**Hand-over after the visit to the garden retail group**

They want a robotic lawn mower that stays inside a boundary wire. It is for owners of gardens up to 500 m², many of whom already have tools on our 20 V battery. Volume is 100,000 a year.

What it has to do:
- Keep 500 m² cut, with slopes up to 35%. Run 1.3 h on a charge at an average draw of 27 W.
- Cut at least 160 mm wide, and leave no more than 50 mm of grass standing along a wall on one side.
- Let the owner set the cut by hand, without tools, at least from 35 to 50 mm.
- Fit the group's garden shelter: 700 mm long, 450 mm wide, 230 mm high.
- Weigh under 11 kg and be easy to carry in one hand.
- Stay outdoors all season in full sun and be hosed clean: IP45.
- Meet IEC 60335-2-107. The blades must stand still within 2 s when the owner stops or lifts the mower.

What it has to fit:
- Our 18 V (20 V peak), 2 Ah pack, 109 × 74 × 47 mm, with a slide foot 72 mm long and rails 53.6 mm wide overall. Owners swap it without tools.
- The existing charging station. Two sprung arms touch the mower's right side, 83 mm apart and 138 mm above the ground. It gives 1.5 A at up to 21 V.
- The group's magnetic-strip sensor under the nose: a potted block 116 × 27 × 17 mm, fixing holes 132 mm apart, M8 plug.

Cost aim: EUR 170 ex works, without pack and station.

We are a garden-machine maker with sheet-metal, welding, painting, turning, milling, moulding, bending and assembly shops. Castings, extrusions, rubber, springs, stampings, cut foils, plating, electronics and motors come from the usual suppliers.

**Design reasoning**

**What 500 m² and a 35% slope ask**

I plan on 9.4 kg, or 92 N. A 35% slope pulls back with 92 × 0.33 = 30 N, and I allow 9 N for rolling in grass. On a 101 mm wheel radius that is 39 × 0.101 / 2 = 2.0 N m per wheel. I choose gearmotors rated at 3 N m, with 7 N m at peak, so one wheel can briefly do the work of both in a turn.

At 200° per second the mower moves at 0.35 m/s. With a 180 mm cut it sweeps about 230 m² an hour, or 300 m² on a charge. Even if every strip is crossed twice, 500 m² takes three to four charges.

**Two driven wheels and one loose one**

Two rear wheels drive and steer by their difference in speed, and a caster carries the nose. Four driven wheels would grip better, but a second pair of these drives adds about 2 × (0.56 + 0.77) kg and takes the mower to 12 kg, over the limit. A steered front axle adds a linkage, and a differential or a third motor, which the cost aim doesn't allow.

The inline gearmotors lie on the wheel axis, end to end, with 26 mm between them.

**Getting the blades to the wall**

A disc on the centre line would need a 158 mm radius to come within 50 mm of the mower's side at x = −208. The caster's swing already begins about 136 mm from the disc's axis, and the tips would run at 41 m/s. So I keep the cut at 180 mm and move the disc 74 mm to the right. The strip left standing is 208 − 74 − 90 = 44 mm.

Three blades swing on screws, so that they fold back from a stone; a rigid bar would pass the blow to the motor. At 2,500 rpm each 4 g blade pulls with about 19 N. The motor drives the disc directly through an aluminium hub, held by an end screw against the shaft's step and a set screw on the flat.

Rated torque is 0.11 N m. In braking, 0.27 N m acts on a disc of about 0.13 kg. Taking all of that at 60 mm radius gives 0.13 × 0.06² × 262 / 0.27 = 0.45 s, before the motor's rotor is added.

A shield and a slotted side guard move with the motor, so their distance to the blades is the same at every cut.

**Changing the cut without opening the hull**

A vertical slide needs close guides that stay free beside wet grass. I hang the motor cup on two parallel forks, 100 mm between pins, which turn on 6 mm pins and keep the disc level. A dial turns a cam with lands for 30, 40, 50 and 60 mm, 36° apart. The upper fork only rests on the cam, so the deck can rise over a bump. A rubber bellows closes the tub around the cup.

**Keeping water out**

The body is a tub and a top cover, with a sponge ring squeezed from 3.5 to 2.5 mm by 13 screws. Drives and cutter have lip seals, and screws through wet walls have bonded washers. The stop button needs no hole: two magnets in it work two Hall sensors through the cover's wall. Its springs need about 6 N at rest and 10 N when pressed home.

**The battery under a lid**

Laid flat, the pack needs its own 109 mm plus 62 mm of rail to slide: 171 mm of opening. I stand it on end in a shaft in the cover, where it drops straight down a channel onto its terminals. A hinged hatch with a foam seal and a sprung latch covers it.

**Wheel bearings and axle**

I take 46 N on a wheel, as if the caster carried nothing, times three for a kerb: 140 N. The tyre's middle is 25.5 mm outside the outer bearing, and the bearings are 18 mm apart, so the outer one carries 140 × 43.5 / 18 = 340 N. A 6001 has a static rating of about 2.4 kN.

The turned stainless axle takes the motor's 8 mm shaft and a 3 mm spring pin. At 7 N m each end of the pin carries 7 / 0.008 = 875 N, about a quarter of its strength. The wheel sits on two flats under a lock nut.

**The nose, and knowing that it is lifted**

I estimate 31 N on the caster on the level and 40 N facing down the slope; with shock, 120 N. Its stem is one 8 mm rod with a 44 mm lever to the roller's middle: 120 × 44 / 50 = 106 MPa. A 6 mm rod would reach 250 MPa, above the 235 MPa at which this steel yields. One bent rod also costs less than a fork with an axle.

When the nose is lifted, the stem drops 10 mm and takes a magnet away from a Hall switch. A spring pushes it with 7 N on the ground and 3.5 N dropped. When only the tail is lifted, the stem stays up; for that the main board has a tilt sensor, which stops the blades beyond 25°. With 360 mm from roller to axle, a tail raised by 360 × 0.33 = 119 mm looks to it like the 35% slope, and on the level it trips only at 360 × 0.42 = 152 mm. So the rear wheels also need a switch that trips as they leave the ground; how their rigid drives can work it has to be found out.

A floating shell with switches would sense collisions more gently. The cost aim decides for a fixed shell and for noticing a blocked wheel by its motor's Hall sensors. But a stall takes 7 / 0.101 = 69 N at the tyre, and with at most 46 N on it the wheel slips first. The nose needs a touch strip, or the mower may push on against a child. Where it sits, how far it gives while the mower stops from 0.35 m/s, and how its lead enters the tub have to be worked out.

**Making 100,000 a year**

At this volume moulds pay for nearly every large piece; they ask for draft, even walls and few slides.
- Cover, shell, hatch, console, stop button and dial are ASA, for the sun; the menu knob is plated ABS. The tub is glass-filled PP with 4.2 mm walls; the skirt is PP.
- Forks, cup, shield, guard, disc and wheels are glass-filled PA6. Drive housings are glass-filled PBT, which hardly swells, and their bearing seats are bored after moulding.
- Cam and latch are acetal. The battery's dock, the charging pod and the contacts' carrier are flame-retardant PC-ABS.
- Blades, clamp ring and contacts are stamped. Axles and disc hubs are turned. Tyres, bellows and key mats are pressed. Foam seals, window and console foil are die-cut.

Gearmotors, blade motor, bearings, seals, encoder, display, relays and screws are bought complete.

**Leads, assembly and service**

Leads run from the main board, between the wheels, to each drive, the battery, the nose and the controls. The blade motor's lead has a slack loop for the deck's travel. Leads to the cover are long enough to lift it 200 mm and unplug them. The charging pair passes a grommet in the cover's side.

The tub is filled first: main board, drives, caster, nose board, bellows and cam, then the deck. The cover is built up separately, plugged in and screwed from below. Dial, wheels, shell, charging pod, skirt and grip follow, then shield, disc and guard. The battery goes in last. Each blade comes off with one screw.

**Check against the brief**

- Lawn of 500 m²: met by the sweep rate; 1,000 / 300 = 3.3 runs of 1.3 h, each with at least 2 / 1.5 = 1.3 h of charging, take about 9 h. The real pattern is to be tested.
- Boundary wire: two coils in the nose pick it up; whether the mower stays inside, also downhill, is to be tested.
- 35% slope: torque met, 2.0 N m against 3 rated. Grip on wet grass is to be tested. Standing there with the pack empty: not yet met. The motors' relays hold it to a creep of about 0.16 m/s at most; whether the gears' friction stops it, and how far it creeps, is to be tested. If it does creep, the drives need a brake, and room for one.
- 1.3 h: 36 Wh / 27 W = 1.33 h, to be tested. The blade motor alone gives 29 W at rated torque, so heavy grass shortens the run.
- Cutting width: met, 180 mm against 160. Strip at the wall: 44 mm on the right side, with the shell touching the wall; how close the mower steers to it is to be tested.
- Cut height: met, 30 to 60 mm by hand, where 35 to 50 is asked.
- Shelter: met, about 590 × 407 × 207 mm in 700 × 450 × 230.
- Mass: met, 9.4 kg planned of the 11 allowed. Carrying: a rear grip leaves 26 mm for the fingers; comfort and the hold of its two screws are to be tested.
- Sun: ASA on most upper surfaces; ageing to be tested. IP45: to be tested.
- IEC 60335-2-107 and blades still within 2 s: not yet met when only the tail is lifted, for want of the rear wheels' switch, nor with a child ahead, for want of the touch strip; otherwise to be tested, and I estimate under 1 s.
- Battery: met, its 53.6 mm rails run in a 54 mm channel and it is swapped by hand. Strip sensor: met, its screws stand 132 mm apart and the nose has an M8 socket for its plug. Station: the contacts stand 83 mm apart at 138 mm; docking is to be tested.
- EUR 170: not costed; that has to be done before release, with the missing switch and touch strip counted in. Steering by two motors, the fixed shell, the bent stem and moulded structure serve it.

Weak spots, of which I accept the first two:
- At the 60 mm setting the deck can float up only 4 mm.
- The bellows' clamp ring passes the tub's wall with less than 1 mm.
- At 7 N m the nylon at the edges of the axle's flats sees 7,000 / (19.5 × 3² × 2/3) = 60 MPa if the nut's clamping helps nothing. That wet nylon bears this, reversed over the mower's life, isn't shown. It stays open until a wet wheel has been run that way; if the flats wear, the hub needs a metal insert.

**Tail up, child ahead, pack empty**

The wheels have no brake, only shorted windings, so the mower may creep on a slope. With the pack empty the drivers can't short them against the slope's 30 N, so each gearmotor has a relay on the main board that shorts its windings when the current fails; 13 mm behind each is too little for a brake. The relays' coils take 0.8 W of the 27 W.

At 3 N m a gearmotor takes 20 W and gives 10.5 W. If the other 9.5 W all heat its windings, the slope's 1.5 N m, half as much, heats them with a quarter of that, 2.4 W. It does so at 2.4 / 1.5 = 1.6 rad/s, so the mower creeps at about 0.16 m/s at most.

The model that follows still lacks the rear wheels' switch and the touch strip. Both hold up its release, and each adds to the price, as the tilt sensor and the relays do.

design.py (build123d, millimetres) builds the pieces and their assembly, and ends with product, the parts list, where each made piece names the folder of its shop programs. Its other words: bodies: what moves as one, the first standing still; joins: how the copies of a body hold; joints: a tree, each at 0 in the pose drawn; after: joints that move first; holds_by: the pair that keeps a setting, or hand, or load; lifted: off the floor for this move; stops: copies that meet at the end of a range; loops: pins that close a linkage; followers: pushed along until they touch; rolls: how it runs on the floor; springs: their two ends; cables: drawn only; order: each copy with the way it comes from, and how far; show: about six seconds of the product at work; along: threaded on before the wire is fixed; slings: cloth or cord fast to two bodies; yearly: how many are made in a year; spec: the ratings, loads, sizes and flows of such a product; aside: pushed off its place meanwhile; drives: what moves each axis; tools: tool points with their payload. Part 1 of 4:

FILE: design.py
"""Boundary-wire robotic lawn mower for 500 m2. x points to its left, the nose to -y; the origin lies under the wheel axle."""

import functools
import math

from build123d import *


TUB_WALL, SHELL_WALL, WHEEL_WALL, HATCH_WALL = 4.2, 3.5, 3.5, 2.4
WALL = 3  # cover and skirt
THIN = 2.2  # small mouldings
BIG, MID, SMALL = 4.2, 3.5, 2.9  # thread-forming screws
SIDES = (-1, 1)  # right, left
RIB_ROOT = 0.8  # radius at the foot of ribs and bosses; where two walls meet it is half the wall
SHUT_OFF = 3.5  # degrees of lean where the steel of a mould shuts on steel


def mirrored(left):
    """A whole outline from its left half."""
    return [*left, *((-x, *rest) for x, *rest in reversed(left))]


def rect(x, y, w, h, r=0):
    return [(x + i * w / 2, y + j * h / 2, r) for i, j in ((-1, -1), (1, -1), (1, 1), (-1, 1))]


def polar(r, angle, about=(0, 0)):
    return (about[0] + r * math.cos(math.radians(angle)), about[1] + r * math.sin(math.radians(angle)))


def tan(angle):
    return math.tan(math.radians(angle))


# Chassis. Outlines are corners (u, v, radius).
RIM_Z, LUG_Z, RIM_UNDER = 140, 136, 133.5  # joint of tub and cover, undersides of the tub's lugs and of its rim
FLOOR_Z = 85
WELL_Z = 60  # underside between the wheels
DECK_Z, DECK_TILT = 188.7, 3  # the deck's plane over the axle; it falls toward the nose
BODY_PLAN = mirrored([(74, -438, 25), (132, -368, 25), (132, -140, 6), (143, -129, 6), (143, 75, 35)])
GROOVE = (-0.5, 3.5, 3.5)  # outer and inner edge from BODY_PLAN, depth
TUB_BLENDS = (1.5, 3.9)  # inside and outside, where its walls meet; as large as the steps of its floor allow
TUB_REAR = [(-470, 30, 0), (22, 30, 0), (66, 90, 40), (78, 170, 0), (-470, 170, 0)]
TUB_CROSS = mirrored([(52, WELL_Z, 4), (55, 55, 4), (90, 55, 4), (94, 47, 6), (160, 47, 0), (160, 170, 0)])
DECK_BAY = [(-170, -470, 0), (170, -470, 0), (170, -112, 0), (54, -112, 4), (54, -84, 4), (-170, -84, 0)]
COVER_LUGS = [(x * s, y, way if s > 0 else 180 - way) for s in SIDES for x, y, way in ((151, -108, 0), (140, -296, 0), (140, -350, 0), (30, -446, 270), (32, 83, 90), (95, 83, 90))] + [(140, -215, 0)]  # x, y, outward
SHELL_MOUNTS = [(-165, -130), (-163, -325), (-140, -408), (164, -160), (158, -322), (133, -403)]
TAIL_Y = 98
GRIP_SCREWS = [(126 * s, 87) for s in SIDES]
GRIP_Z, GRIP_SEAT, GRIP_FRONT = 104, 121, 79
GRIP_NOTCH = (11, 4.2, 2)  # width, depth and radius of the notches over the cover's rear screws
FINGER_ROOM = (160, 26)  # a recess in the tub ahead of the grip: its width, and the gap to the grip
HUMP_SIDE = [(-460, 120, 0), (100, 120, 0), (62, 176, 40), (2, 204, 90), (-52, 186, 50), (-398, 167.8, 20), (-460, 143, 0)]
DECK_SEAM = mirrored([(170, -480, 0), (170, -75, 0), (112, -75, 10), (88, -105, 45)])
BOWL_Z = 165
BOWL_FLOOR = [(-98, -98, 36), (98, -98, 36), (98, 120, 0), (-98, 120, 0)]
BOWL_EDGE = [(-120, -107, 50), (120, -107, 50), (120, 120, 0), (-120, 120, 0)]

# Underside covers
BELLY = (0, -29, 90, 90)  # x, y, width, length
BELLY_Z, BELLY_SCREW, BELLY_NOTCH = 46, (37, -66), (42, 12)
RADIO_BAY = (70, -298, 86, 88)
RADIO_SCREWS = [(34, -334), (106, -334), (66, -261)]
VENT_BAY = (-71, -361, 50, 80)
VENT_AT, VENT_SCREWS = (-71, -357), [(-68, -394), (-74, -328)]
STRIP, STRIP_SCREWS = (-67, -313, 120, 15, 1.5), [(-25, -313), (-119, -313)]  # a wear strip ahead of the shield
FLOOR_POCKETS = [(70, -356, 20, 8, 1), (-112, -333, 17, 17, 8.4)]
HOUSING_NOTCHES = [(-131, 7.5), (131, 7.5), (122, -91)]
USB_FLAP = [(58, -15, 4), (66, -20, 4), (66, -42, 8), (85, -42, 8), (85, 20, 8), (58, 20, 8)]
MODULE_AT, MODULE_EARS, MODULE_Z, MODULE_LEAD_Z = (0, -452), 66, 104, 116
SOCKET_HOLE = 10.4  # for an M8 panel socket with an M10 x 0.75 neck
USB_AT = (72, -5)

# Shell: foot (x, y), width of the ledge, crest (x, y), from the right rear round the nose to the left rear
SHELL_ROWS = [
    (-208, -50, 18, -158, -50), (-208, -150, 18, -156, -150), (-208, -250, 17, -152, -250), (-207, -340, 16, -149, -335),
    (-198, -398, 13, -138, -388), (-168, -444, 10, -114, -420), (-113, -476, 6, -74, -439), (-40, -488, 2, -25, -446),
    (30, -488, 1, 25, -444), (100, -474, 1, 74, -431), (148, -437, 1, 110, -407), (178, -386, 1, 132, -372),
    (189, -325, 1, 146, -322), (189, -240, 1, 157, -240), (188, -150, 1, 161, -150), (187, -50, 1, 163, -50),
]
SHELL_FOOT, SHELL_CREASE, SHELL_CREST = 45, 120, 180
SHELL_LIP = 5  # from the roof to the lower edge of the lip round its opening
SHELL_ROOF = [(-520, 20, 0), (-30, 20, 0), (-30, 191.5, 0), (-340, 183.5, 1500), (-520, 172, 0)]
SHELL_OPENING = [(-146, -20, 0), (-146, -306, 0), (-135, -311, 5), (-131, -346, 60), (-111, -377, 14), (-44, -349, 20), (44, -349, 20), (106, -375, 8), (133, -326, 18), (116, -297, 18), (138, -20, 0)]
SHELL_RIGHT_CUT = [(-20, 30, 0), (-90, 30, 0), (-90, 45, 0), (-60, 46, 10), (-70, 119, 12), (-102, 124, 0), (-110, 127, 6), (-112.5, 167, 10), (-146, 166, 6), (-154.5, 126.5, 6), (-295, 126.5, 12), (-312, 200, 0), (-20, 200, 0)]
SHELL_LAND = [(-202, -74), (-192.5, -100), (-188.5, -106), (-184, -108.5), (-170, -108.5), (-170, -74)]  # blunts the edge where the right ledge runs out
SHELL_LEFT_CUT = [(-20, 30, 0), (-118, 30, 0), (-108, 138, 50), (-84, 174, 0), (-81, 200, 0), (-20, 200, 0)]
SHELL_RIBS = [(-196, -190, 0), (-196, -275, 0), (-152, -440, 50), (-45, -474, 85), (52, -472, 100), (166, -378, 160), *((177, y, 0) for y in (-280, -240, -200))]
SKIRT_TOP, COMB_TOP = 103, 93
SKIRT_SIDE = [(-530, 30, 0), (-161, 30, 0), (-165, 72, 10), (-202, SKIRT_TOP, 10), (-530, SKIRT_TOP, 0)]
SKIRT_FRONT = [(-240, 30, 0), (89, 30, 0), (43, SKIRT_TOP, 12), (-240, SKIRT_TOP, 0)]
COMB_SIDE = [(-530, 30, 0), (-392, 30, 0), (-416, COMB_TOP, 4), (-530, COMB_TOP, 0)]
COMB_FRONT = [(-240, 30, 0), (79, 30, 0), (43, COMB_TOP, 4), (-240, COMB_TOP, 0)]
FINS, FIN_FIRST, FIN_PITCH, FIN_Z = 12, -169, 19, 46
SKIRT_SCREWS = [(-195, -225), (-193, -345), (-178, -409), (-103, -465), (-7, -475), (30, -475)]

# Wheel drives, along the axle from the drive's flange
AXLE_Z = 101
DRIVE_X = 149
TEETH, TOOTH_ROOT, TYRE_BORE, TYRE_WIDTH = 24, 93, 82, 41
TYRE_STRETCH = 1.8  # on the radius
TOOTH_TURN = {-1: 4.5, 1: 7}
SPOKE, SPOKE_TURN, SPOKE_SPREAD = 8.4, 23, 17.5
GATE_FLAT = 84.3  # a flat on the wheel's flange keeps the vestige of its gate 1 clear of the tyre
CAP_POCKETS, CAP_FLOOR = (45.5, 71), 40.6
CAP_BEAD, CAP_BARB = 79.45, 0.8  # radius of the hub cap's bead, and how far the wheel's catches reach over it
DRIVE_SCREWS = [(31 * i, 20 * j) for i in SIDES for j in SIDES]
GEARBOX_Z, GEARBOX_SCREWS = -44, [polar(22, 45 + 90 * k) for k in range(4)]
BEARING_Z = (-26, -8)  # two 6001, 12 x 28 x 8
HUB_Z, SLEEVE = (11, 31.5), (16, 9)  # the wheel's hub; diameter and length of the sleeve that the shaft seal runs on
AXLE_FLATS, CROSS_PIN, CROSS_PIN_Z = 8, 3, -34  # the cross pin is a spring pin to ISO 8752
JOURNAL, BEARING_SEAT = 12.01, 27.96  # ground to m5, and bored after moulding

# Cutter, drawn at the 60 mm setting
CUTTER = (-74, -188)
CUT_HEIGHTS = (60, 50, 40, 30)
CUT_Z = CUT_HEIGHTS[0]
BLADE_PIVOT, BLADE_ANGLES = 63, (15, 135, 255)
BLADE = (35, 18, 1, 8.5)
DISC_R, DISC_Z, HUB_SEAT = 73, 62, 72.5
HUB_SCREWS = [polar(11.5, 20 + 120 * k) for k in range(3)]
SHIELD_Z, SHIELD_SEAT, MOTOR_Z, CUP_TOP = 72, 82.5, 95, 158
SHIELD_PLAN = [(-184, -290, 8), (-134, -296, 0), (55, -296, 16), (55, -150, 90), (6, -89, 12), (-130, -89, 12), (-146, -103, 4), (-184, -103, 6)]
SHIELD_SCREWS = [polar(23, 90 * k) for k in range(4)]
MOTOR_SCREWS = [polar(18, 45 + 90 * k) for k in range(4)]
GUARD_SCREWS = [(-173, -275), (-173, -113), (-133, -286), (-133, -101)]
GUARD_Z, GUARD_RIBS, GUARD_SEAT = 49.5, 43, 61  # undersides of its plate and ribs, top of its posts
COLLAR_R, COLLAR_Z, COLLAR_SCREWS = 45, 108, [polar(52, 45 + 90 * k) for k in range(4)]
FLANGE, FLANGE_GAP, CLAMP = 2, 1.5, 2.5  # the bellows' flanges, free and clamped, and the clamp ring

# Parallel forks and height cam
FORK, FORK_GAP, FORK_PIN_Y, FORK_PIVOT_Z = 100, 24, -245, 112
CUT_MIDDLE = sum(CUT_HEIGHTS) / len(CUT_HEIGHTS)
FORK_ANGLES = [math.degrees(math.asin((h - CUT_MIDDLE) / FORK)) for h in CUT_HEIGHTS]
FORK_PIVOT_Y = FORK_PIN_Y - FORK * math.cos(math.radians(FORK_ANGLES[0]))
FORK_PIN_Z = FORK_PIVOT_Z + CUT_Z - CUT_MIDDLE
FLOAT = 2.3  # degrees above the highest setting
CHEEK, ARM = (26, 30), (30.3, 37.3)  # inner and outer face from the cutter's axis
FOLLOWER, FOLLOWER_R = (51, -4), 2.2
FORK_PIN, FORK_PIN_SEAT, FORK_EYE = 6, 5.95, 6.2  # the pins are pressed into the cheeks and turn in the forks
BRACKET_Z, BRACKET_SCREWS = 100, [(x * s, y) for s in SIDES for x, y in ((22, -16), (21, 8.5))]
SPRING_Y = -309
CAM_Z, CAM_TOP, CAM_R, CAM_SOCKET = 116, 165.7, (19.3, 23), 150

# Height dial
DIAL = (CUTTER[0], -272)
DIAL_Z, DIAL_SEAT, SLEEVE_Z = 186.5, 180, 166
DIAL_COLLAR, DIAL_DRAIN = 183, (38, 0, 16, 5)  # the stem's seal stands above the floor of the recess, which drains toward the console
DIAL_POINTS, DIAL_STEP = 207, 36
DETENT_R, DETENT_AT, DETENT_FLOOR = 23, 243, 170
DIAL_STOP_R, DIAL_STOP, DIAL_STOP_SPAN = 28.2, 4.5, 9.8

# Caster
CASTER = (0, -386)
TRAIL, STEM_OFFSET, STEM_BEND, STEM_Z, STEM_TOP, STEM_END = 26, 44, 12, 79, 133, 27
ROLLER_R, ROLLER_HALF, CASTER_TURN, CASTER_DROP = 36, 29, 157, 10
CASTER_SEAT, CASTER_SCREWS, BUSH_Z, TOWER_Z = 92, (120, 300), (92, 112), 138
DROP_SPRING_Z = 124.8

# Console, stop button and panel, in the deck's plane
CONSOLE = (47.5, -243, 121, 120, 25)
CONSOLE_H = 12
APRON = (59, -155, 100, 76, 10)
CONSOLE_SCREWS = [(x, y) for x in (20, 76) for y in (-192.5, -293.5)]
APRON_SCREWS = [(19.5, -127), (98.5, -127)]
STOP, STOP_H, STOP_TRAVEL = (59, -150, 82, 42, 19), 14, 6
STOP_WELL, STOP_DEPTH, STOP_DRAIN = (59, -148.5, 94, 57, 6), 11, (-168, 172.8)
STOP_SPRINGS, STOP_MAGNETS, STOP_MAGNET, STOP_FLANGE = (-23, 23), (-8, 8), (8, 4), 2.5
KNOB, LCD = (45, -221), (48, -263, 68, 27)
KEYS = [(x, y) for x in (14, 78) for y in (-213, -228)]
KEY_MAT = rect(0, (KEYS[1][1] - KEYS[0][1]) / 2, 22, 34, 5)  # from its rear key
DISPLAY_BOARD, DISPLAY_H = (47, -242, 90, 78), -3
ENCODER_SEAL_Z, ENCODER_LEAD_IN = 8.2, 1.6
KEY_SWITCH_H, KEY_GAP = 5, 0.2  # a plunger stands clear of its switch when the mat is fitted
KEY_BITE, KEY_SQUEEZE = 0.15, 0.4  # the rib sinks into the mat's top, and the board shortens its wall from below
DISPLAY_SCREWS = [(8, -243), (87, -243), (30, -209.5), (62, -209.5)]
PANEL = [(-107, -111, 24), (-107, -212, 26), (-14, -209, 0), (-14, -182, 22), (8.5, -182, 0), (8.5, -111, 0)]
PANEL_SCREWS, PANEL_DEPTH = [(-88, -130), (-26, -190)], 11

# Battery bay and hatch
BAY, BAY_FLOOR, BAY_TOP = (0, -38, 125, 101, 6), 150, 185
BATTERY, BATTERY_Y, BATTERY_TOP = (109, 74, 47), -76.5, 194
TONGUE, RAILS = (72, 46, 8.5), (62, 53.6, 4.5)  # of the pack: length, width, height
SHAFT, SHAFT_FOOT = (0, -54.3, 80, 55.4, 4), (0, -48, 78.6, 41.6, 4)  # the pack's room below the bay's floor, above and below the terminals' ledge
SHAFT_FLOOR, LEDGE_Z = BATTERY_TOP - BATTERY[0] - 1, BATTERY_TOP - TONGUE[0] - 10.5
TERMINAL, TERMINAL_NECK = (0, -76.4), (12, 7.6, 2)
DOCK_SCREWS = [(49 * s, -77) for s in SIDES]
HATCH, HATCH_Z, PLATE_Z = (0, -31, 144, 152, 6), 174, 205
HATCH_CROSS = mirrored([(38, 198.5, 150), (80, 193, 0), (80, 160, 0)])
HINGE, HINGE_HALF, HINGE_SEAT, HINGE_TOP, HINGE_SCREWS, HATCH_OPENS = (-101.5, 190.5), 31, 183.8, 198.3, (-13, 13), 121
HINGE_PIN = 5.6
LATCH, LATCH_PIVOT, LATCH_TURN = (0, 29, 60, 20, 9), (43, 199.5), 8
CATCH_Z, CATCH_HALF, LATCH_STOP_Z = 181.5, 9, 200.3
KEEPER_Z, KEEPER_TOP, KEEPER_SCREWS, LATCH_SPRING_Y = 189.2, 192.2, [(-24, 44), (24, 44)], 29
RAIN_PINS = [(28, 58), (40, 58)]

# Charging pod
POD_X, POD_Y, POD_LENGTH, POD_Z = -155, -212, 140, (126, 165)
POD_SCREWS, POD_LEAD_Z, POD_HOLE = [(-142, POD_Y + y) for y in (-60, 52)], 152, 12
CARRIER_Z, PRONGS, PRONG_W, CARRIER_SCREWS = 138, (-41.5, 41.5), 31, (-31, 31)
CONTACT = (28, 0.8)  # width, thickness

# Boards
PCB = 1.6
MAIN_BOARD, MAIN_Z = (0, -16, 170, 100), 70.5
MAIN_SCREWS = [(x, y) for x in (-79, 0, 79) for y in (-60, 28)]
RELAY, RELAYS = (12.7, 29, 15.7), [(-77, -33), (-62, -33)]  # width, length, height; they stand ahead of the right gearmotor
NOSE_BOARD, NOSE_Z = (*CASTER, 64, 46), 144
STOP_BOARD, STOP_BOARD_Z, STOP_BOARD_SCREWS = (*STOP[:2], 76, 26), 165.4, (-32, 32)  # the level of its top
STOP_SOCKET = (STOP[0], STOP[1] + 7)
COILS = [(66 * s, -415) for s in SIDES]
SOCKETS = {"blade": (-60, -56), "charge": (68, -60), "battery": (54, -60), "nose": (76, -39), "display": (66, -29), "stop": (56, -39), "right": (-48, 25), "left": (48, 25), "rain": (24, 28)}
NOSE_SOCKETS, DISPLAY_SOCKET = {"main": (22, -376), "strip": (-2, -401), "coils": [(22 * s, -399) for s in SIDES]}, (68, -241)
CLIPS, DECK_CLIP = [(112, -135), (112, -215), (112, -352)], (-56, -104)

DECK = Plane((0, 0, DECK_Z), x_dir=(1, 0, 0), z_dir=(0, -tan(DECK_TILT), 1))
SIDE, FRONT = Plane.YZ, Plane.XZ
POD_FACE = Plane((POD_X + (CARRIER_Z - POD_Z[0]) * tan(1.5), POD_Y, CARRIER_Z), x_dir=(0, -1, 0), z_dir=(-1, 0, tan(1.5)))
PACK = Plane((0, BATTERY_Y, BATTERY_TOP - BATTERY[0] / 2), x_dir=(0, 0, -1), z_dir=(0, 1, 0))
NOSE_WALL = Plane((0, BODY_PLAN[0][1] + GROOVE[1] + (RIM_Z - MODULE_LEAD_Z) * tan(1), MODULE_LEAD_Z), x_dir=(1, 0, 0), z_dir=(0, -1, -tan(1)))
CUT, KEEP, PRIVATE = Mode.SUBTRACT, Mode.INTERSECT, Mode.PRIVATE


def drive_plane(side):
    return Plane((side * DRIVE_X, 0, AXLE_Z), x_dir=(0, side, 0), z_dir=(side, 0, 0))


# ---------------------------------------------------------------- features


def outline(corners, inset=0.0, least=0.4):
    """A sketch through corners (u, v, radius), drawn in by inset; no radius shrinks below least."""
    points = [Vector(c[0], c[1]) for c in corners]
    way = math.copysign(1, sum(a.cross(b).Z for a, b in zip(points, points[1:] + points[:1])))
    bends = []
    for k, point in enumerate(points):
        a, b = (point - points[k - 1]).normalized(), (points[(k + 1) % len(points)] - point).normalized()
        turn = math.atan2(a.cross(b).Z, a.dot(b))
        point += (Vector(-a.Y, a.X) + Vector(-b.Y, b.X)) * (way * inset / (1 + a.dot(b)))
        if r := corners[k][2] if len(corners[k]) > 2 else 0:
            r = max(r - inset * way * math.copysign(1, turn), least)
            run = r * abs(math.tan(turn / 2))
            bends.append((point - a * run, point + (b - a).normalized() * r * (1 / math.cos(turn / 2) - 1), point + b * run))
        else:
            bends.append((point,))
    edges = []
    for bend, following in zip(bends, bends[1:] + bends[:1]):
        if len(bend) > 1:
            edges.append(Edge.make_three_point_arc(*bend))
        edges.append(Edge.make_line(bend[-1], following[0]))
    return Face(Wire(edges))


def pad(corners, z0, z1, draft=1.0, inset=0.0, on=Plane.XY, mode=Mode.ADD, top=None, least=0.4):
    """The outline at z0, drawn to z1 and narrowing by the draft, or lofted to the outline top."""
    start = on.offset(z0).location * outline(corners, inset, least)
    if not draft and not top:
        return extrude(start, z1 - z0, dir=on.z_dir, mode=mode)
    return loft([start, on.offset(z1).location * outline(top or corners, inset + abs(z1 - z0) * tan(draft), least)], ruled=True, mode=mode)


def across(corners, on=SIDE, start=-260, end=260, inset=0.0, mode=Mode.ADD):
    """A section drawn straight across the mower."""
    return pad(corners, start, end, 0, inset, on, mode)


def ring(corners, z0, z1, outer, inner, draft=1.0, on=Plane.XY, mode=Mode.ADD):
    """A wall along an outline between two insets, thinning toward z1."""
    with BuildPart(mode=PRIVATE) as wall:
        pad(corners, z0, z1, draft, outer, on)
        pad(corners, z0, z1, -draft, inner, on, CUT)
    add(wall.part, mode=mode)


def repeat(shape, places, on=Plane.XY, mode=Mode.ADD):
    add([(on.location * (p if isinstance(p, Location) else Pos(*p))) * shape for p in places], mode=mode)


def turned(profile, places=((0, 0),), on=Plane.XY, mode=Mode.ADD, inset=0.0, arc=360):
    """A profile (r, z, radius) revolved about the plane's normal at each place."""
    profile = [(r if r else -inset, *rest) for r, *rest in profile]
    repeat(revolve(Plane.XZ.location * outline(profile, inset), Axis.Z, arc, mode=PRIVATE), places, on, mode)


def cone(d, z0, z1, places=((0, 0),), draft=1.0, on=Plane.XY, mode=Mode.ADD):
    """A round post of diameter d at z0, narrowing toward z1."""
    turned([(0, z0), (d / 2, z0), (d / 2 - abs(z1 - z0) * tan(draft), z1), (0, z1)], places, on, mode)


def holes(d, z0, z1, places=((0, 0),), on=Plane.XY):
    cone(d, z0, z1, places, 0, on, CUT)


def pilots(screw, mouth, floor, places, on=Plane.XY, mode=CUT):
    """Cored holes of 0.8 d with a lead-in, for thread-forming screws."""
    way, r = math.copysign(1, floor - mouth), 0.4 * screw
    turned([(0, mouth), (r + 0.4, mouth), (r, mouth + 0.5 * way), (r - min(abs(floor - mouth) * tan(0.6), 0.07 * screw), floor), (0, floor)], places, on, mode)


def bosses(screw, root, tip, places, on=Plane.XY, sunk=0.8):
    """Screw bosses of 2 d, cored down to the wall that they stand on."""
    way = math.copysign(1, tip - root)
    cone(2 * screw + 0.2, tip, root - way * sunk, places, -0.6, on)
    pilots(screw, tip, root, places, on)


def corner_edges(edges, part, way=-1):
    """Those edges at which the part's faces meet in an inside corner, or with way 1 in an outside one."""
    beside = {edge: [] for edge in edges}
    for face in part.faces():
        for edge in face.edges():
            if edge in beside:
                beside[edge].append((face.normal_at(edge @ 0.5), edge % 0.5))
    return ShapeList(edge for edge, two in beside.items() if len(two) == 2 and way * two[0][0].cross(two[1][0]).dot(two[0][1]) > 0.3)


def at_level(edges, z):
    return ShapeList(edge for edge in edges if all(abs((edge @ t).Z - z) < 0.01 for t in (0, 0.5, 1)))


def round_in(builder, radius, z=None):
    """Rounds the inside corners that the last feature made, or all those on the level z."""
    fillet(corner_edges(builder.edges(Select.NEW) if z is None else at_level(builder.edges(), z), builder.part), radius)


def round_out(builder, radius, above=-math.inf):
    """Rounds the outside corners above a level; on a room, they are the inside corners of the wall round it."""
    fillet([e for e in corner_edges(builder.edges(), builder.part, 1) if e.center().Z > above], radius)


def round_root(room, radius=RIB_ROOT):
    """Rounds the root of the rib or boss that was last taken out of a room."""
    fillet(corner_edges(room.edges(Select.NEW), room.part, 1), radius)


def round_wall(builder, t, wall, radius=None):
    """Rounds the inside corners that the last feature gives a wall: on its outer body if t is 0, on its room if t is the wall."""
    if t in (0, wall) and (edges := corner_edges(builder.edges(Select.LAST), builder.part, 1 if t else -1)):
        fillet(edges, radius or wall / 2)


def clear(screw):
    return round(screw + 0.3, 1)


def ribs(length, thick, z0, z1, places, on=Plane.XY, mode=Mode.ADD):
    """Ribs along x that thin toward z1; a place may turn them."""
    repeat(pad(rect(0, 0, length, thick), z0, z1, 0.6, mode=PRIVATE), places, on, mode)


def rib_section(at, thick, root, tip, radius=RIB_ROOT):
    """A rib that thins toward its tip, with a rounded root that is sunk in the wall."""
    half, sunk = thick / 2, root - math.copysign(1, tip - root)
    return [(at + u, *rest) for u, *rest in mirrored([(half + radius + 0.2, sunk), (half + radius + 0.2, root), (half, root, radius), (half - abs(tip - root) * tan(0.8), tip)])]


def spot(x, y, angle=0):
    return Location((x, y, 0), (0, 0, angle))


def moved(places, to):
    return [(x + to[0], y + to[1]) for x, y in places]


def along_x(offsets, about):
    return [(about[0] + x, about[1]) for x in offsets]


# ---------------------------------------------------------------- tub


@functools.cache
def tub_body(t=0.0):
    """The tub's outside, or the room t within it."""
    inside, outside = TUB_BLENDS
    hollow, ridge = (outside, inside) if t else TUB_BLENDS

    def blend(edges, way, radius):
        if t in (0, TUB_WALL):
            fillet([e for e in corner_edges(edges, body.part, way) if e.center().Z < RIM_Z - 1], radius)

    with BuildPart() as body:
        pad(BODY_PLAN, RIM_Z + t, 40, 1, GROOVE[1] + t, least=ridge + 0.3)
        across(TUB_REAR, inset=t, mode=KEEP)
        pad(TUB_CROSS, -100, 480, 0, t, FRONT, KEEP, least=ridge + 0.1)
        pad(DECK_BAY, FLOOR_Z + t, 35, -18, -0.8 * t, mode=CUT, least=outside + 0.3)
        blend(body.edges(), -1, hollow)
        blend(body.edges(), 1, ridge)
        pad(rect(0, GRIP_FRONT - FINGER_ROOM[1] + 30, FINGER_ROOM[0], 60, 12), RIM_UNDER + t, 50, -1, -t, mode=CUT)
        blend(body.edges(), -1, hollow)
        blend(body.edges(), 1, ridge)
        cone(54 + 2 * t, CASTER_SEAT + t, FLOOR_Z - 1, [CASTER], -3, mode=CUT)
        blend(body.edges(Select.NEW), 1, ridge)
        cone(19 + 2 * t, TOWER_Z + t, CASTER_SEAT - 1, [CASTER], -0.7, mode=CUT)
        blend(body.edges(Select.NEW), 1, ridge)
        for bay in (RADIO_BAY, VENT_BAY):
            pad(rect(*bay, 7), FLOOR_Z + THIN + t, FLOOR_Z - 1, -3, -t, mode=CUT)
        pad(USB_FLAP, 57 + t, 54, -3, -t, mode=CUT)
        cone(31 + 2 * t, FLOOR_Z + 9 + t, FLOOR_Z, [VENT_AT], -3, mode=CUT)
        blend(body.edges(Select.NEW), 1, ridge)
    return body.part


def shell_bracket(x, y):
    """A box, open below, that reaches from the tub's wall to a shell mount."""
    inner, y = (84, y + 3) if y < -390 else (126, y)
    plan = rect(math.copysign((abs(x) + 8 + inner) / 2, x), y, abs(x) + 8 - inner, 22, 3)
    with BuildPart() as box:
        pad(plan, RIM_Z, 114, 0.6)
        pad(plan, LUG_Z, 114, -0.6, 2.4, mode=CUT)
        if y < -390:
            ribs(19, 2.4, LUG_Z + 1, 114, [spot(x - math.copysign(14, x), y, 90)])
    return box.part


def drive_bore(side):
    """The bore for a drive housing, with the seat of its O-ring."""
    with BuildPart() as bore:
        turned([(0, 1), (29.1, 1), (29, -2), (26.4, -2), (26.2, -17), (0, -17)], on=drive_plane(side))
    return bore.part


def module_hole():
    with BuildPart() as pin:
        cone(SOCKET_HOLE, 425, 445, [(0, MODULE_LEAD_Z)], 0, FRONT)
    return pin.part


def caster_columns():
    return [polar(20, angle, CASTER) for angle in CASTER_SCREWS]


def make_tub():
    floor, under = FLOOR_Z + TUB_WALL, LUG_Z
    ears = along_x((-MODULE_EARS, MODULE_EARS), MODULE_AT)
    with BuildPart() as flange:
        pad(BODY_PLAN, RIM_Z, RIM_UNDER, 1, -2.8)
        holes(22, RIM_Z - 7, RIM_Z, [CASTER])
    with BuildPart() as outside:
        # lugs, tail plate, shell mounts and the bosses of the drives
        repeat(pad(rect(-3, 0, 18, 13, 5), RIM_Z, under, mode=PRIVATE), [spot(*lug) for lug in COVER_LUGS if lug[1] < 0] + [spot(*lug, 180) for lug in POD_SCREWS])
        gussets = [spot(*lug) * Pos(0, 5.3 * s) for lug in COVER_LUGS if lug[1] < 0 for s in SIDES]
        repeat(pad(rect(-7, 0, 14, 2), under + 0.5, under - 12, mode=PRIVATE, top=rect(-13, 0, 2, 1.7)), gussets)
        pad(rect(0, (TAIL_Y + 42) / 2, 292, TAIL_Y - 42, 5), RIM_Z, under)
        add([shell_bracket(*mount) for mount in SHELL_MOUNTS])
        repeat(pad(rect(0, 10, 13, 33, 5), RIM_Z, under, mode=PRIVATE), ears)
        bosses(BIG, under, MODULE_Z, ears)
        bosses(BIG, under, GRIP_SEAT, GRIP_SCREWS)
        holes(clear(BIG), under, RIM_Z, [lug[:2] for lug in COVER_LUGS] + SHELL_MOUNTS + POD_SCREWS)
        for side in SIDES:
            cone(7.2, 0, -12, DRIVE_SCREWS, -1, drive_plane(side))
    with BuildPart() as cutter:
        # the collar's bosses, cam post, fork bracket's bosses and spring seat
        ribs(4, 4.6, floor - 1, COLLAR_Z, [spot(*polar(48, 45 + 90 * k, CUTTER), 45 + 90 * k) for k in range(4)])
        bosses(SMALL, floor, COLLAR_Z + FLANGE_GAP, moved(COLLAR_SCREWS, CUTTER))
        turned([(3.9, floor - 1), (7.9, floor - 1), (7.5, CAM_Z), (6.05, CAM_Z), (5.85, CAM_Z + 17), (5.4, CAM_Z + 18), (4.4, CAM_Z + 18)], [DIAL])
        cone(7.6, BRACKET_Z, floor - 0.6, moved(BRACKET_SCREWS, (CUTTER[0], FORK_PIVOT_Y)), -0.6)
        turned([(2.6, floor - 1), (4.6, floor - 1), (4.4, floor + 5), (2.8, floor + 5)], [(CUTTER[0], SPRING_Y)])
    with BuildPart() as fittings:
        # caster columns, coil sockets, board bosses and cable clips
        ribs(7, 4.2, CASTER_SEAT + 2, TOWER_Z + 3, [spot(*polar(15, angle, CASTER), angle) for angle in CASTER_SCREWS])
        cone(6.4, NOSE_Z, CASTER_SEAT + 2, caster_columns(), -0.6)
        pilots(SMALL, NOSE_Z, CASTER_SEAT + 27.5, caster_columns())
        turned([(6.6, floor - 1), (8.9, floor - 1), (8.7, floor + 9), (7.2, floor + 9), (6.7, floor + 8)], COILS)
        cone(6, MAIN_Z, WELL_Z + TUB_WALL - 0.8, [p for p in MAIN_SCREWS if not p[0]], -0.6)
        bosses(SMALL, 55 + TUB_WALL, MAIN_Z, [p for p in MAIN_SCREWS if p[0]])
        ribs(8, 2, floor - 1, floor + 16, [spot(x + gap, y, 90) for x, y in [*CLIPS, DECK_CLIP] for gap in (-2.8, 2.8)])
        cone(7.2, floor + 10, floor, RADIO_SCREWS + VENT_SCREWS, -0.6)
        cone(7.2, floor + 6, floor - 0.5, STRIP_SCREWS, -0.6)
        bosses(MID, WELL_Z, BELLY_Z + 6, [BELLY_SCREW])
    with BuildPart() as room:
        # ribs and the bellows' collar, with rounded roots
        add(tub_body(TUB_WALL))
        with BuildPart(mode=CUT):
            ribs(118.2, 2.2, floor - 1, floor + 9, [(41, y) for y in range(-240, -119, 40)])
            ribs(122.2, 2.2, floor - 1, floor + 9, [spot(x, -180, 90) for x in (60, 99)])
            ribs(232.2, 2.2, floor - 1, floor + 9, [spot(x, -235, 90) for x in (-17, 18)])
            ribs(7, 2.4, floor - 1, RIM_Z - 8, [(122.5 * s, y) for s in SIDES for y in (-150, -240, -315)])
        round_root(room)
        cone(2 * COLLAR_R + 5.6, COLLAR_Z, floor - 1, [CUTTER], -1, mode=CUT)
        round_root(room, 0.6)
    with BuildPart() as tub:
        add(tub_body())
        ring(rect(BELLY[0], BELLY[1] - 2, BELLY[2], BELLY[3] - 4, 7), WELL_Z + 1, WELL_Z - 5, THIN + 0.6, THIN + 2.6)
        round_in(tub, 0.5)
        add(flange.part)
        round_in(tub, 1.2)
        for side in SIDES:
            cone(60.6, 0, -12, draft=-1, on=drive_plane(side))
            round_in(tub, RIB_ROOT)
        add(outside.part)
        ring(BODY_PLAN, RIM_Z, RIM_Z - GROOVE[2], *GROOVE[:2], 2, mode=CUT)
        add(room.part, mode=CUT)
        add([cutter.part, fittings.part])
        add([drive_bore(-1), drive_bore(1), module_hole(), pad(rect(*USB_AT, 11, 15, 2), 56, 62, 0, mode=PRIVATE)], mode=CUT)
        for side in SIDES:
            pilots(MID, 0, -11, DRIVE_SCREWS, drive_plane(side))
        cone(2 * COLLAR_R, COLLAR_Z, FLOOR_Z, [CUTTER], -1, mode=CUT)
        pilots(MID, CASTER_SEAT, CASTER_SEAT + 25, caster_columns())
        pilots(MID, FLOOR_Z + THIN, floor + 8, RADIO_SCREWS + VENT_SCREWS)
        pilots(MID, BRACKET_Z, BRACKET_Z - 9.8, moved(BRACKET_SCREWS, (CUTTER[0], FORK_PIVOT_Y)))
        pilots(SMALL, MAIN_Z, MAIN_Z - 7.2, [p for p in MAIN_SCREWS if not p[0]])
        holes(8, FLOOR_Z + 8, floor + 10, [VENT_AT])
        pilots(MID, FLOOR_Z, floor + 4, STRIP_SCREWS)
        for pocket in FLOOR_POCKETS:
            pad(rect(*pocket), FLOOR_Z, FLOOR_Z + 1.2, 5, mode=CUT)
        repeat(pad(rect(0, 0, 4, 9, 0.6), TUB_CROSS[3][1], TUB_CROSS[3][1] + 1.5, 5, mode=PRIVATE), HOUSING_NOTCHES, mode=CUT)
    return tub.part


@functools.cache
def grip_body(t=0.0):
    with BuildPart() as body:
        pad(mirrored([(146.6, GRIP_FRONT, 38.8), (146.6, 30, 0), (160, 30, 0), (160, TAIL_Y - 2, 0)]), LUG_Z + t, GRIP_Z + t, 1, t)
        pad(rect(0, 84, 290, 32, 3), LUG_Z + t, GRIP_Z - 1, 1, t, mode=KEEP, least=1.2)
        pad(rect(0, TAIL_Y, 216, 10, 1), LUG_Z + t, GRIP_Z - 1, -1, -t, mode=CUT)
        if t == THIN:
            fillet([e for e in corner_edges(body.edges(), body.part, 1) if e.center().Z < LUG_Z], t / 2)
        repeat(pad(rect(0, 0, 11 + 2 * t, 11 + 2 * t, 1.5 + t), GRIP_SEAT - THIN + t, GRIP_Z - 1, -2, mode=PRIVATE), GRIP_SCREWS, mode=CUT)
    return body.part


def grip_notches():
    """Room in the grip's front wall for the heads of the cover's rear screws."""
    width, depth, radius = GRIP_NOTCH
    with BuildPart() as notch:
        pad(rect(0, GRIP_FRONT + THIN / 2, width, 3 * THIN), LUG_Z, LUG_Z - depth, 2 * SHUT_OFF)
        fillet(at_level(notch.edges(), LUG_Z - depth).filter_by(Axis.Y), radius)
    return [Pos(x, 0) * notch.part for x, y, _ in COVER_LUGS if y > 0]


def make_grip():
    with BuildPart() as grip:
        add(grip_body())
        ribs(6, 3, LUG_Z, GRIP_Z, [spot(x, TAIL_Y - 4, 90) for x in range(-60, 61, 40)])
        round_in(grip, 0.5)
        add(grip_body(THIN), mode=CUT)
        add(grip_notches(), mode=CUT)
        holes(clear(BIG), GRIP_Z, GRIP_SEAT + 1, GRIP_SCREWS)
        repeat(pad(rect(0, 0, 3, 3), GRIP_Z, GRIP_Z + 1.5 * THIN, mode=PRIVATE), [(139.5 * s, 91) for s in SIDES], mode=CUT)
    return grip.part


def belly_notches(t=0.0):
    """The cover's rear corners, grown by t."""
    return [pad(rect((BELLY_NOTCH[0] + 5) * s, BELLY_NOTCH[1] + 5, 10, 10, 0.6), WELL_Z, BELLY_Z, -2, -t, mode=PRIVATE) for s in SIDES]


def make_belly_cover():
    x, y, width, length = BELLY
    plan = mirrored([(width / 2, y - length / 2, 7), (width / 2, y + length / 2, 4)])
    with BuildPart() as room:
        pad(plan, WELL_Z, BELLY_Z + THIN, 2, THIN)
        add(belly_notches(THIN), mode=CUT)
        fillet([e for e in corner_edges(room.edges(), room.part, 1) if e.center().Z < WELL_Z - 1], THIN / 2)
    with BuildPart() as cover:
        pad(plan, WELL_Z, BELLY_Z, 2)
        fillet(cover.faces().sort_by(Axis.Z)[0].edges(), 2.5)
        add([room.part, *belly_notches()], mode=CUT)
        cone(12, BELLY_Z + 6, BELLY_Z + 1, [BELLY_SCREW], -2)
        cone(8, BELLY_Z, BELLY_Z + 4, [BELLY_SCREW], 2, mode=CUT)
        holes(clear(MID), BELLY_Z, WELL_Z, [BELLY_SCREW])
        turned([(2, BELLY_Z), (8, BELLY_Z), (7, BELLY_Z + 0.7), (2.5, BELLY_Z + 0.7)], [(0, -42)], mode=CUT)
    return cover.part


def make_wear_strip():
    with BuildPart() as strip:
        pad(rect(*STRIP), FLOOR_Z, FLOOR_Z - WALL, 1.5)
        cone(8.4, FLOOR_Z - WALL, FLOOR_Z - 1.8, STRIP_SCREWS, 5, mode=CUT)
        holes(clear(MID), FLOOR_Z - WALL, FLOOR_Z, STRIP_SCREWS)
    return strip.part


def bay_cover(bay, screws, field):
    """A flush plate with a raised field."""
    pad(rect(*bay, 7), FLOOR_Z + THIN, FLOOR_Z, 1, 0.4)
    pad(field, FLOOR_Z, FLOOR_Z - 0.8, 30)
    holes(clear(MID), FLOOR_Z - 1, FLOOR_Z + THIN, screws)


def make_radio_cover():
    with BuildPart() as cover:
        bay_cover(RADIO_BAY, RADIO_SCREWS, rect(*RADIO_BAY[:2], 66, 64, 8))
    return cover.part


def make_vent_cover():
    with BuildPart() as cover:
        bay_cover(VENT_BAY, VENT_SCREWS, rect(*VENT_BAY[:2], 42, 56, 10))
        cone(30, FLOOR_Z + 8.5, FLOOR_Z + 1, [VENT_AT], -3)
        cone(26, FLOOR_Z + 6.5, FLOOR_Z - 1, [VENT_AT], -3, mode=CUT)
        holes(1.8, FLOOR_Z, FLOOR_Z + 9, [VENT_AT] + [polar(r, 360 * k / n, VENT_AT) for r, n in ((4, 6), (8, 12)) for k in range(n)])
    return cover.part


def make_usb_flap():
    with BuildPart() as flap:
        pad(USB_FLAP, 57, 55, -3, -0.1)
        pad(rect(*USB_AT, 11.7, 15.7, 2), 57, 61)
    return flap.part


# ---------------------------------------------------------------- top cover


def battery_shaft(t=0.0):
    """The pack's room below the bay's floor, grown by t."""
    with BuildPart() as shaft:
        pad(rect(*SHAFT), BAY_FLOOR + 1, LEDGE_Z - t, 0.6, -t)
        pad(rect(*SHAFT_FOOT), LEDGE_Z + 1, SHAFT_FLOOR - t, 0.6, -t)
    return shaft.part


@functools.cache
def cover_body(t=0.0):
    """The top cover's outside, or the room t within it."""
    with BuildPart() as body:
        pad(BODY_PLAN, RIM_Z - 1 - t, 205, 1.5, t)
        across(HUMP_SIDE, inset=t, mode=KEEP)
        wall = outline(BODY_PLAN).outer_wire()
        fillet([e for e in body.edges() if e.bounding_box().min.Z > RIM_Z + 2 and wall.distance_to(((e @ 0.5).X, (e @ 0.5).Y, 0)) < 2 + t], 1.5)
        pad(BOWL_FLOOR, BOWL_Z - t, 205, 0, -t, mode=CUT, top=BOWL_EDGE)
        round_wall(body, t, WALL)
        # battery bay and hinge seat
        pad(rect(*SHAFT), RIM_Z, SHAFT_FLOOR - WALL - 1 - t, 0, -WALL - 1 - t)
        pad(rect(*BAY), BAY_TOP - t, BOWL_Z - 4, -1, t - 2.7)
        if not t:
            round_wall(body, t, WALL)
        pad(rect(*BAY), BAY_TOP + 1, BAY_FLOOR - t, 0.6, -t, mode=CUT)
        round_wall(body, t, WALL)
        with BuildPart() as seat:
            pad(rect(0, -99.5, 2 * HINGE_HALF, 17, 2), HINGE_SEAT - t, BOWL_Z - 4, -1, t, least=1.6)
            if t == WALL:
                fillet(seat.faces().sort_by(Axis.Z)[-1].edges(), WALL / 2)
        add(battery_shaft(t), mode=CUT)
        if t in (0, WALL):
            fillet(corner_edges(at_level(body.edges(), BAY_FLOOR - t if t else SHAFT_FLOOR), body.part, 1 if t else -1), WALL / 2)
        # dial
        cone(82 - 2 * t, DIAL_Z - 1.5 - t, 166, [DIAL], -11)
        if not t:
            fillet([e for e in body.edges(Select.NEW) if e.bounding_box().max.Z < DIAL_SEAT], 3)
        elif t == WALL:
            fillet(at_level(body.edges(), DIAL_Z - 1.5 - t), 0.6)
        cone(67 + 2 * t, DIAL_Z, DIAL_SEAT - t, [DIAL], 1, mode=CUT)
        round_wall(body, t, WALL, 0.6 if t else None)
        pad(rect(DIAL[0] + DIAL_DRAIN[0], DIAL[1], *DIAL_DRAIN[2:]), DIAL_Z + 1, DIAL_SEAT - 0.4 - t, 1, -t, mode=CUT)
        # blanking panel and stop button
        pad(rect(*STOP_WELL), 1, -STOP_DEPTH - t, 4.5, -t, DECK, CUT)
        round_wall(body, t, WALL)
        with BuildPart(mode=CUT) as recess:
            pad(PANEL, 1, -THIN - t, 6, -0.9 - t, DECK)
            if t == WALL:
                pad(PANEL, 1, 0.1 - t, 0, -3 - t, DECK)
                round_in(recess, WALL / 2)
            elif not t:
                fillet(recess.faces().sort_by(Axis.Z)[0].edges(), 0.6)
        cone(9 + 2 * t, 0, -PANEL_DEPTH - t, PANEL_SCREWS, 6, DECK, CUT)
        if t:
            round_wall(body, t, WALL)
    return body.part


def stop_drain():
    """From the stop button's well out through the left flank."""
    with BuildPart() as slot:
        pad(rect(*STOP_DRAIN, 4.6, 7.8, 1.5), 135, 103, 0.6, on=SIDE)
    return slot.part


def pod_lead_hole():
    with BuildPart() as pin:
        cone(POD_HOLE, -140, -124, [(POD_Y, POD_LEAD_Z)], 0, SIDE)
    return pin.part

def make_top_cover():
    seat, catch = DIAL_SEAT - WALL, LATCH_PIVOT[0]
    detent, pins = polar(DETENT_R, DETENT_AT, DIAL), DECK.to_local_coords((*STOP_SOCKET, STOP_BOARD_Z))
    with BuildPart() as lugs:
        ribs(6, 2.4, RIM_Z, RIM_Z + 13, [spot(*polar(-6.5, way, (x, y)), way) for x, y, way in COVER_LUGS])
        cone(9, RIM_Z, RIM_Z + 16.5, [lug[:2] for lug in COVER_LUGS])
        pilots(BIG, RIM_Z, RIM_Z + 14.5, [lug[:2] for lug in COVER_LUGS])
    with BuildPart() as fittings:
        # dock bosses, catch, hinge saddles, dial sleeve, detent socket, end stops, stop board bosses, the stop well's drain and spring seats
        cone(6.2, BAY_FLOOR - 12, BAY_FLOOR - 2, DOCK_SCREWS, -0.6)
        pad(rect(0, catch - 3, 2 * CATCH_HALF, 2.4), CATCH_Z + 0.5, BOWL_Z - 1, -0.6)
        across([(catch - 4.2, CATCH_Z), (catch + 1, CATCH_Z), (catch + 1, CATCH_Z + 0.6), (catch - 2.2, CATCH_Z + 3.8), (catch - 4.1, CATCH_Z + 3.8)], SIDE, -CATCH_HALF, CATCH_HALF)
        ribs(2.6, HINGE_PIN, HINGE_SEAT - 1, HINGE[1] - HINGE_PIN / 2 - 0.1, along_x((1.5 - HINGE_HALF, HINGE_HALF - 1.5), (0, HINGE[0])))
        cone(18.6, SLEEVE_Z, seat + 1, [DIAL], -1)
        cone(19.2, DIAL_COLLAR, DIAL_SEAT - 1, [DIAL], -1)
        turned([(0, DETENT_FLOOR - 2), (4.5, DETENT_FLOOR - 2), (4.7, DIAL_SEAT - 1), (4.5, DIAL_Z - 3), (0, DIAL_Z - 3)], [detent])
        ends = (DIAL_POINTS + DIAL_STOP_SPAN, DIAL_POINTS - 3 * DIAL_STEP - DIAL_STOP_SPAN)
        ribs(DIAL_STOP, DIAL_STOP, DIAL_SEAT - 0.1, DIAL_Z - 3, [spot(*polar(DIAL_STOP_R, a, DIAL), a) for a in ends])
        for end in (STOP_BOARD_Z, STOP_BOARD_Z + 9):
            cone(6.2, STOP_BOARD_Z + 3, end, along_x(STOP_BOARD_SCREWS, STOP), 0.6)
        ribs(23.6, 8.4, STOP_DRAIN[1] + 5.4, STOP_DRAIN[1] - 6.2, [(118.3, STOP_DRAIN[0])])
        turned([(2.2, -STOP_DEPTH - 1), (4, -STOP_DEPTH - 1), (3.6, -STOP_DEPTH + 3), (2.6, -STOP_DEPTH + 3)], along_x(STOP_SPRINGS, STOP), DECK)
    with BuildPart() as seams:
        ring(DECK_SEAM, 1.2, -0.6, -0.15, 1.25, 6, DECK)
        repeat(pad(rect(0, 0, 26, 1.3), 0.6, -0.6, 6, mode=PRIVATE), [spot(55 * s, -338, 60 * s) for s in SIDES], DECK)
        for side in SIDES:
            pad(rect(side * 143.4, -90, 2, 1.2), RIM_Z + 1, 186, 0, top=rect(side * 142.2, -90, 2, 1.2))
    with BuildPart() as openings:
        add(pod_lead_hole())
        add(stop_drain())
        # the wall is thinner over the stop board's Hall sensors and the pins of its socket
        repeat(pad(rect(0, 0, 6, 8, 1.5), -0.2, 0.9, 6, mode=PRIVATE), along_x(STOP_MAGNETS, STOP), DECK.offset(-STOP_DEPTH - WALL))
        pad(rect(pins.X, pins.Y, 9, 3.5, 1.5), -0.2, 0.9, 6, on=DECK.offset(-STOP_DEPTH - WALL))
        pad(rect(*TERMINAL, *TERMINAL_NECK), LEDGE_Z - WALL, LEDGE_Z, 0)
        cone(clear(SMALL), HINGE_SEAT - WALL, HINGE_SEAT, along_x(HINGE_SCREWS, (0, HINGE[0] + 1)), 0)
        cone(4.2, BOWL_Z - WALL, BOWL_Z, RAIN_PINS, 0)
        turned([(0, SLEEVE_Z), (6.62, SLEEVE_Z), (6.78, DIAL_COLLAR - 2), (7.7, DIAL_COLLAR - 2), (7.75, DIAL_COLLAR), (0, DIAL_COLLAR)], [DIAL])
        cone(5.6, DIAL_Z, DETENT_FLOOR, [detent], 0.6)
        pad(rect(*DISPLAY_BOARD, 4), 1, -WALL - 1, 4, -2, DECK)
        for screw, top, places in ((MID, 0, CONSOLE_SCREWS), (SMALL, -STOP_DEPTH, APRON_SCREWS), (SMALL, -PANEL_DEPTH, PANEL_SCREWS)):
            cone(clear(screw) + 0.4, top + 0.2, top - WALL - 0.2, places, 3.5, DECK)
    with BuildPart() as room:
        # two ribs under the nose
        add(cover_body(WALL))
        for y in (-322, -348):
            ribs(261, 2, DECK_Z + y * tan(DECK_TILT) - 2, DECK_Z + y * tan(DECK_TILT) - 12, [(0, y)], mode=CUT)
            round_root(room)
    with BuildPart() as cover:
        add(cover_body())
        add(room.part, mode=CUT)
        add([lugs.part, fittings.part])
        add([seams.part, openings.part], mode=CUT)
        pilots(SMALL, BAY_FLOOR, BAY_FLOOR - 10, DOCK_SCREWS)
        pilots(SMALL, STOP_BOARD_Z, STOP_BOARD_Z + 7.2, along_x(STOP_BOARD_SCREWS, STOP))
    return cover.part


def make_blanking_panel():
    with BuildPart() as panel:
        pad(PANEL, -THIN, 0, 1)
        bosses(SMALL, -THIN, -PANEL_DEPTH, PANEL_SCREWS)
    return panel.part


# ---------------------------------------------------------------- shell and skirt


def shell_line(level, t):
    """The shell's outline at its foot, crease, ledge or top, drawn in by a wall of t."""
    feet = [Vector(row[0], row[1]) for row in SHELL_ROWS]
    runs = [0.0]
    for a, b in zip(feet, feet[1:]):
        runs.append(runs[-1] + (b - a).length)
    points = []
    for k, (x, y, ledge, crest_x, crest_y) in enumerate(SHELL_ROWS):
        way = (feet[min(k + 1, len(feet) - 1)] - feet[max(k - 1, 0)]).normalized()
        inward = Vector(-way.Y, way.X) if 0 < k < len(feet) - 1 else Vector(-math.copysign(1, x), 0)
        crease = Vector(x, y, SHELL_CREASE) + inward * (SHELL_CREASE - SHELL_FOOT) * tan(1.5)
        edge = crease + inward * ledge + Vector(0, 0, 1 + 0.35 * ledge)
        points.append({
            "foot": Vector(x, y, SHELL_FOOT - t) + inward * t,
            "crease": crease + inward * t - Vector(0, 0, 0.5 * t),
            "ledge": edge + inward * 0.9 * t - Vector(0, 0, 0.6 * t),
            "top": edge + (Vector(crest_x, crest_y, SHELL_CREST) - edge) * ((195 - edge.Z) / (SHELL_CREST - edge.Z)) + inward * 1.25 * t,
        }[level])
    return Wire([Edge.make_spline(points, parameters=runs), Edge.make_line(points[-1], points[0])])


@functools.cache
def shell_body(t=0.0):
    """The shell's outside, or the room t within it."""
    with BuildPart() as body:
        add(Solid.make_loft([shell_line(level, t) for level in ("foot", "crease", "ledge", "top")], ruled=True))
        across(SHELL_ROOF, inset=t, mode=KEEP)
        if t in (0, SHELL_WALL):
            fillet([e for e in body.edges().filter_by(GeomType.BSPLINE) if e.bounding_box().min.Z > SHELL_CREST - 10], t / 2 or 4)
        if t == SHELL_WALL:
            fillet(at_level(body.edges().filter_by(GeomType.BSPLINE), SHELL_CREASE - t / 2), t / 2)
    return body.part


@functools.cache
def nose_window(side, front, inset=0.0):
    with BuildPart() as window:
        across(side, inset=inset)
        across(front, FRONT, 100, 540, inset, KEEP)
    return window.part


def skirt_window(inset=0.0):
    return nose_window(tuple(SKIRT_SIDE), tuple(SKIRT_FRONT), inset)


def comb_window():
    return nose_window(tuple(COMB_SIDE), tuple(COMB_FRONT))


def shell_cuts():
    """What is open upward (deck opening, right flank) and what is open downward (left wheel, skirt, the ledge's land)."""
    private = dict(mode=PRIVATE)
    return (
        [pad(SHELL_OPENING, 200, 168, 1, **private), across(SHELL_RIGHT_CUT, SIDE, -260, -140, **private)],
        [across(SHELL_LEFT_CUT, SIDE, 100, 260, **private), skirt_window(), pad(SHELL_LAND, SHELL_CREASE - 5, SHELL_CREASE + 10, **private)],
    )


def make_shell():
    posts = [(8.6, BIG, RIM_Z, 185, SHELL_MOUNTS), (7.2, MID, SKIRT_TOP, 150, SKIRT_SCREWS)]
    with BuildPart() as lip:
        pad(SHELL_OPENING, 200, 170, 1, -3.2)
        across(SHELL_ROOF, inset=SHELL_LIP, mode=CUT)
        pad(rect(-160, -160, 50, 292), 160, 200, 0, mode=CUT)
    with BuildPart() as room:
        add(shell_body(SHELL_WALL))
        add(lip.part, mode=CUT)
        round_root(room)
        # ribs and bosses, with rounded roots where they stand clear of the right ledge's edge, and the shelf under the charging pod
        for x, y, angle in SHELL_RIBS:
            ribs(26, 2.9, 185, SKIRT_TOP + 9, [spot(x, y, angle)], mode=CUT)
            if x > 0 or y > -400:
                round_root(room)
        for d, _, tip, end, places in posts:
            for place in places:
                cone(d, tip, end, [place], -0.6, mode=CUT)
                if place not in SKIRT_SCREWS[2:4]:
                    round_root(room, 0.5)
        pad(rect(-182, -222, 44, 122, 2), 126.5, 124, 1, mode=CUT)
    with BuildPart() as pins:
        for _, screw, tip, end, places in posts:
            pilots(screw, tip, end, places, mode=Mode.ADD)
        add(shell_body(SHELL_WALL), mode=KEEP)
    with BuildPart() as shell:
        add(shell_body())
        add(room.part, mode=CUT)
        for cut in [pins.part, *sum(shell_cuts(), [])]:
            add(cut, mode=CUT)
    return shell.part


def fin_fronts():
    """Where each fin meets the band above the comb."""
    foot = shell_line("foot", 0).edges().sort_by(SortBy.LENGTH)[-1]
    points = [p for k in range(1001) if (p := foot.position_at(k / 1000)).Y < -390]
    return [(x, round(min(points, key=lambda p: abs(p.X - x + 1.6)).Y + 2.2, 1)) for x in range(FIN_FIRST, FIN_FIRST + FINS * FIN_PITCH, FIN_PITCH)]


def make_skirt():
    shelf = SKIRT_TOP - WALL
    with BuildPart() as ledge:
        add(shell_body(1.5))
        pad(rect(-100, -360, 276, 296), shelf, SKIRT_TOP + 1, 0, mode=KEEP)
        pad([(-186, -200, 0), (-184, -372, 0), (-163, -383, 0), (-160, -425, 10), (-108, -453, 40), (-80, -458, 0), (-76, -469, 0), (60, -469, 0), (60, -200, 0)], SKIRT_TOP + 1, shelf - 1, 1, mode=CUT)
    with BuildPart() as skirt:
        add(shell_body())
        add(shell_body(WALL), mode=CUT)
        add(comb_window(), mode=CUT)
        add(ledge.part)
        add(skirt_window(0.3), mode=KEEP)
        for k, (x, y) in enumerate(fin_fronts()):
            depth = 50 if k == 0 else 22 if k == 1 else 27 if x < -80 else 17
            top, knee, tip = rect(x, y + depth / 2, 3.4, depth), rect(x, y + depth / 2, 2.7, depth - 0.8), rect(x, y + depth / 2 + depth / 12 + 2, 2.3, depth * 5 / 6 - 5.4)
            loft([Plane.XY.offset(z).location * outline(c) for c, z in ((top, shelf + 1), (knee, 66), (tip, FIN_Z))], ruled=True)
        holes(clear(MID), shelf, SKIRT_TOP, SKIRT_SCREWS)
    return skirt.part


# ---------------------------------------------------------------- wheels, along the axle from the drive's flange


def rim_keys(mode):
    repeat(pad(rect(TYRE_BORE - 0.6, 0, 4.6, 3), 3, 34, mode=PRIVATE), [spot(0, 0, 45 * k) for k in range(8)], mode=mode)


def rim(start=1, flange=84.95, tight=0.0):
    """The seat of the tyre, with its flange."""
    return [(0, start), (flange, start), (85, 3.5), (TYRE_BORE - tight, 3.5), (TYRE_BORE - 0.4 - tight, 38.5), (0, 38.5)]


def make_tyre():
    """Two rows of teeth, half a pitch apart; its bore is 2 % under the rim."""
    middle = 1 + TYRE_WIDTH / 2
    tooth = lambda tip: [(TOOTH_ROOT - 3, -10, 0), (TOOTH_ROOT + 2.2, -4.6, 5), (tip, -2, 0.9), (tip, 2, 0.9), (TOOTH_ROOT + 2.2, 4.6, 5), (TOOTH_ROOT - 3, 10, 0)]
    with BuildPart() as tyre:
        turned([(TYRE_BORE, 1), (TOOTH_ROOT - 0.5, 1, 1.5), (TOOTH_ROOT, middle), (TOOTH_ROOT - 0.5, 1 + TYRE_WIDTH - 1.2, 1.5), (TYRE_BORE + 0.2, 1 + TYRE_WIDTH), (TYRE_BORE + 0.2, 38.5), (TYRE_BORE - 3, 38.5), (TYRE_BORE - 3, 3.5), (TYRE_BORE, 3.5)])
        for end, shift in ((TYRE_WIDTH - 0.4, 0), (1.4, 180 / TEETH)):
            repeat(pad(tooth(AXLE_Z), middle, end, 0.8, mode=PRIVATE), [spot(0, 0, shift + 360 * k / TEETH) for k in range(TEETH)])
        turned(rim(0, 85.3, TYRE_STRETCH), mode=CUT)
        rim_keys(CUT)
    return tyre.part


def axle_seat(play=0.0):
    """The axle's 10 mm end with two flats."""
    with BuildSketch(mode=PRIVATE) as seat:
        Circle(5 + play)
        Rectangle(AXLE_FLATS + 2 * play, 12, mode=KEEP)
    return seat.sketch


CAP_CATCHES = [spot(0, 0, 90 * k) for k in range(4)]


def wheel_windows():
    """The mould forms the catches of the hub cap through these."""
    with BuildPart() as windows:
        lean = 35 * tan(SHUT_OFF)
        repeat(pad(rect(78.5 - lean / 2, 0, 3 + lean, 13 + 2 * lean), 0, 35, 0, mode=PRIVATE, top=rect(78.3, 0, 2.6, 13)), CAP_CATCHES)
    return windows.part


def make_wheel():
    web, dish, blend, catch = 1 + WHEEL_WALL, HUB_Z[0] + WHEEL_WALL, WHEEL_WALL / 2, CAP_BEAD - CAP_BARB
    with BuildPart() as wheel:
        turned(rim())
        round_in(wheel, RIB_ROOT, 3.5)
        turned([(0, 0), (55, 0), (54, 1), (45, HUB_Z[0], blend), (0, HUB_Z[0])], mode=CUT)
        turned([(8.6, dish, blend), (46.3, dish, 3 * blend), (55.3, web, blend), (78.6, web, blend), (79.5, 32), (79.6, 38.5), (0, 38.5), (0, HUB_Z[1]), (8.3, HUB_Z[1])], mode=CUT)
        with BuildPart() as spokes:
            repeat(pad(rect(44, 0, 73, 2.4), 2, 28, 0.6, mode=PRIVATE), [spot(0, 0, 45 * k + 22.5) for k in range(8)])
            turned([(0, 0), (56, 0), (55.3, 2), (46, HUB_Z[0] + 1), (0, HUB_Z[0] + 1)], mode=CUT)
        fillet([e for e in corner_edges(wheel.edges(Select.NEW), wheel.part) if e.center().Z < 27.9], RIB_ROOT)
        rim_keys(Mode.ADD)
        repeat(across([(catch, 35), (80.5, 35), (80.5, 38.2), (79.6, 38.2), (catch + 0.02, 35.6)], FRONT, -6, 6, mode=PRIVATE), CAP_CATCHES)
        add(wheel_windows(), mode=CUT)
        extrude(Plane.XY.offset(HUB_Z[0]).location * axle_seat(0.05), HUB_Z[1] - HUB_Z[0], mode=CUT)
        pad(rect(GATE_FLAT + 2, 0, 4, 40), 3.5, 0, -1, mode=CUT)
    return wheel.part
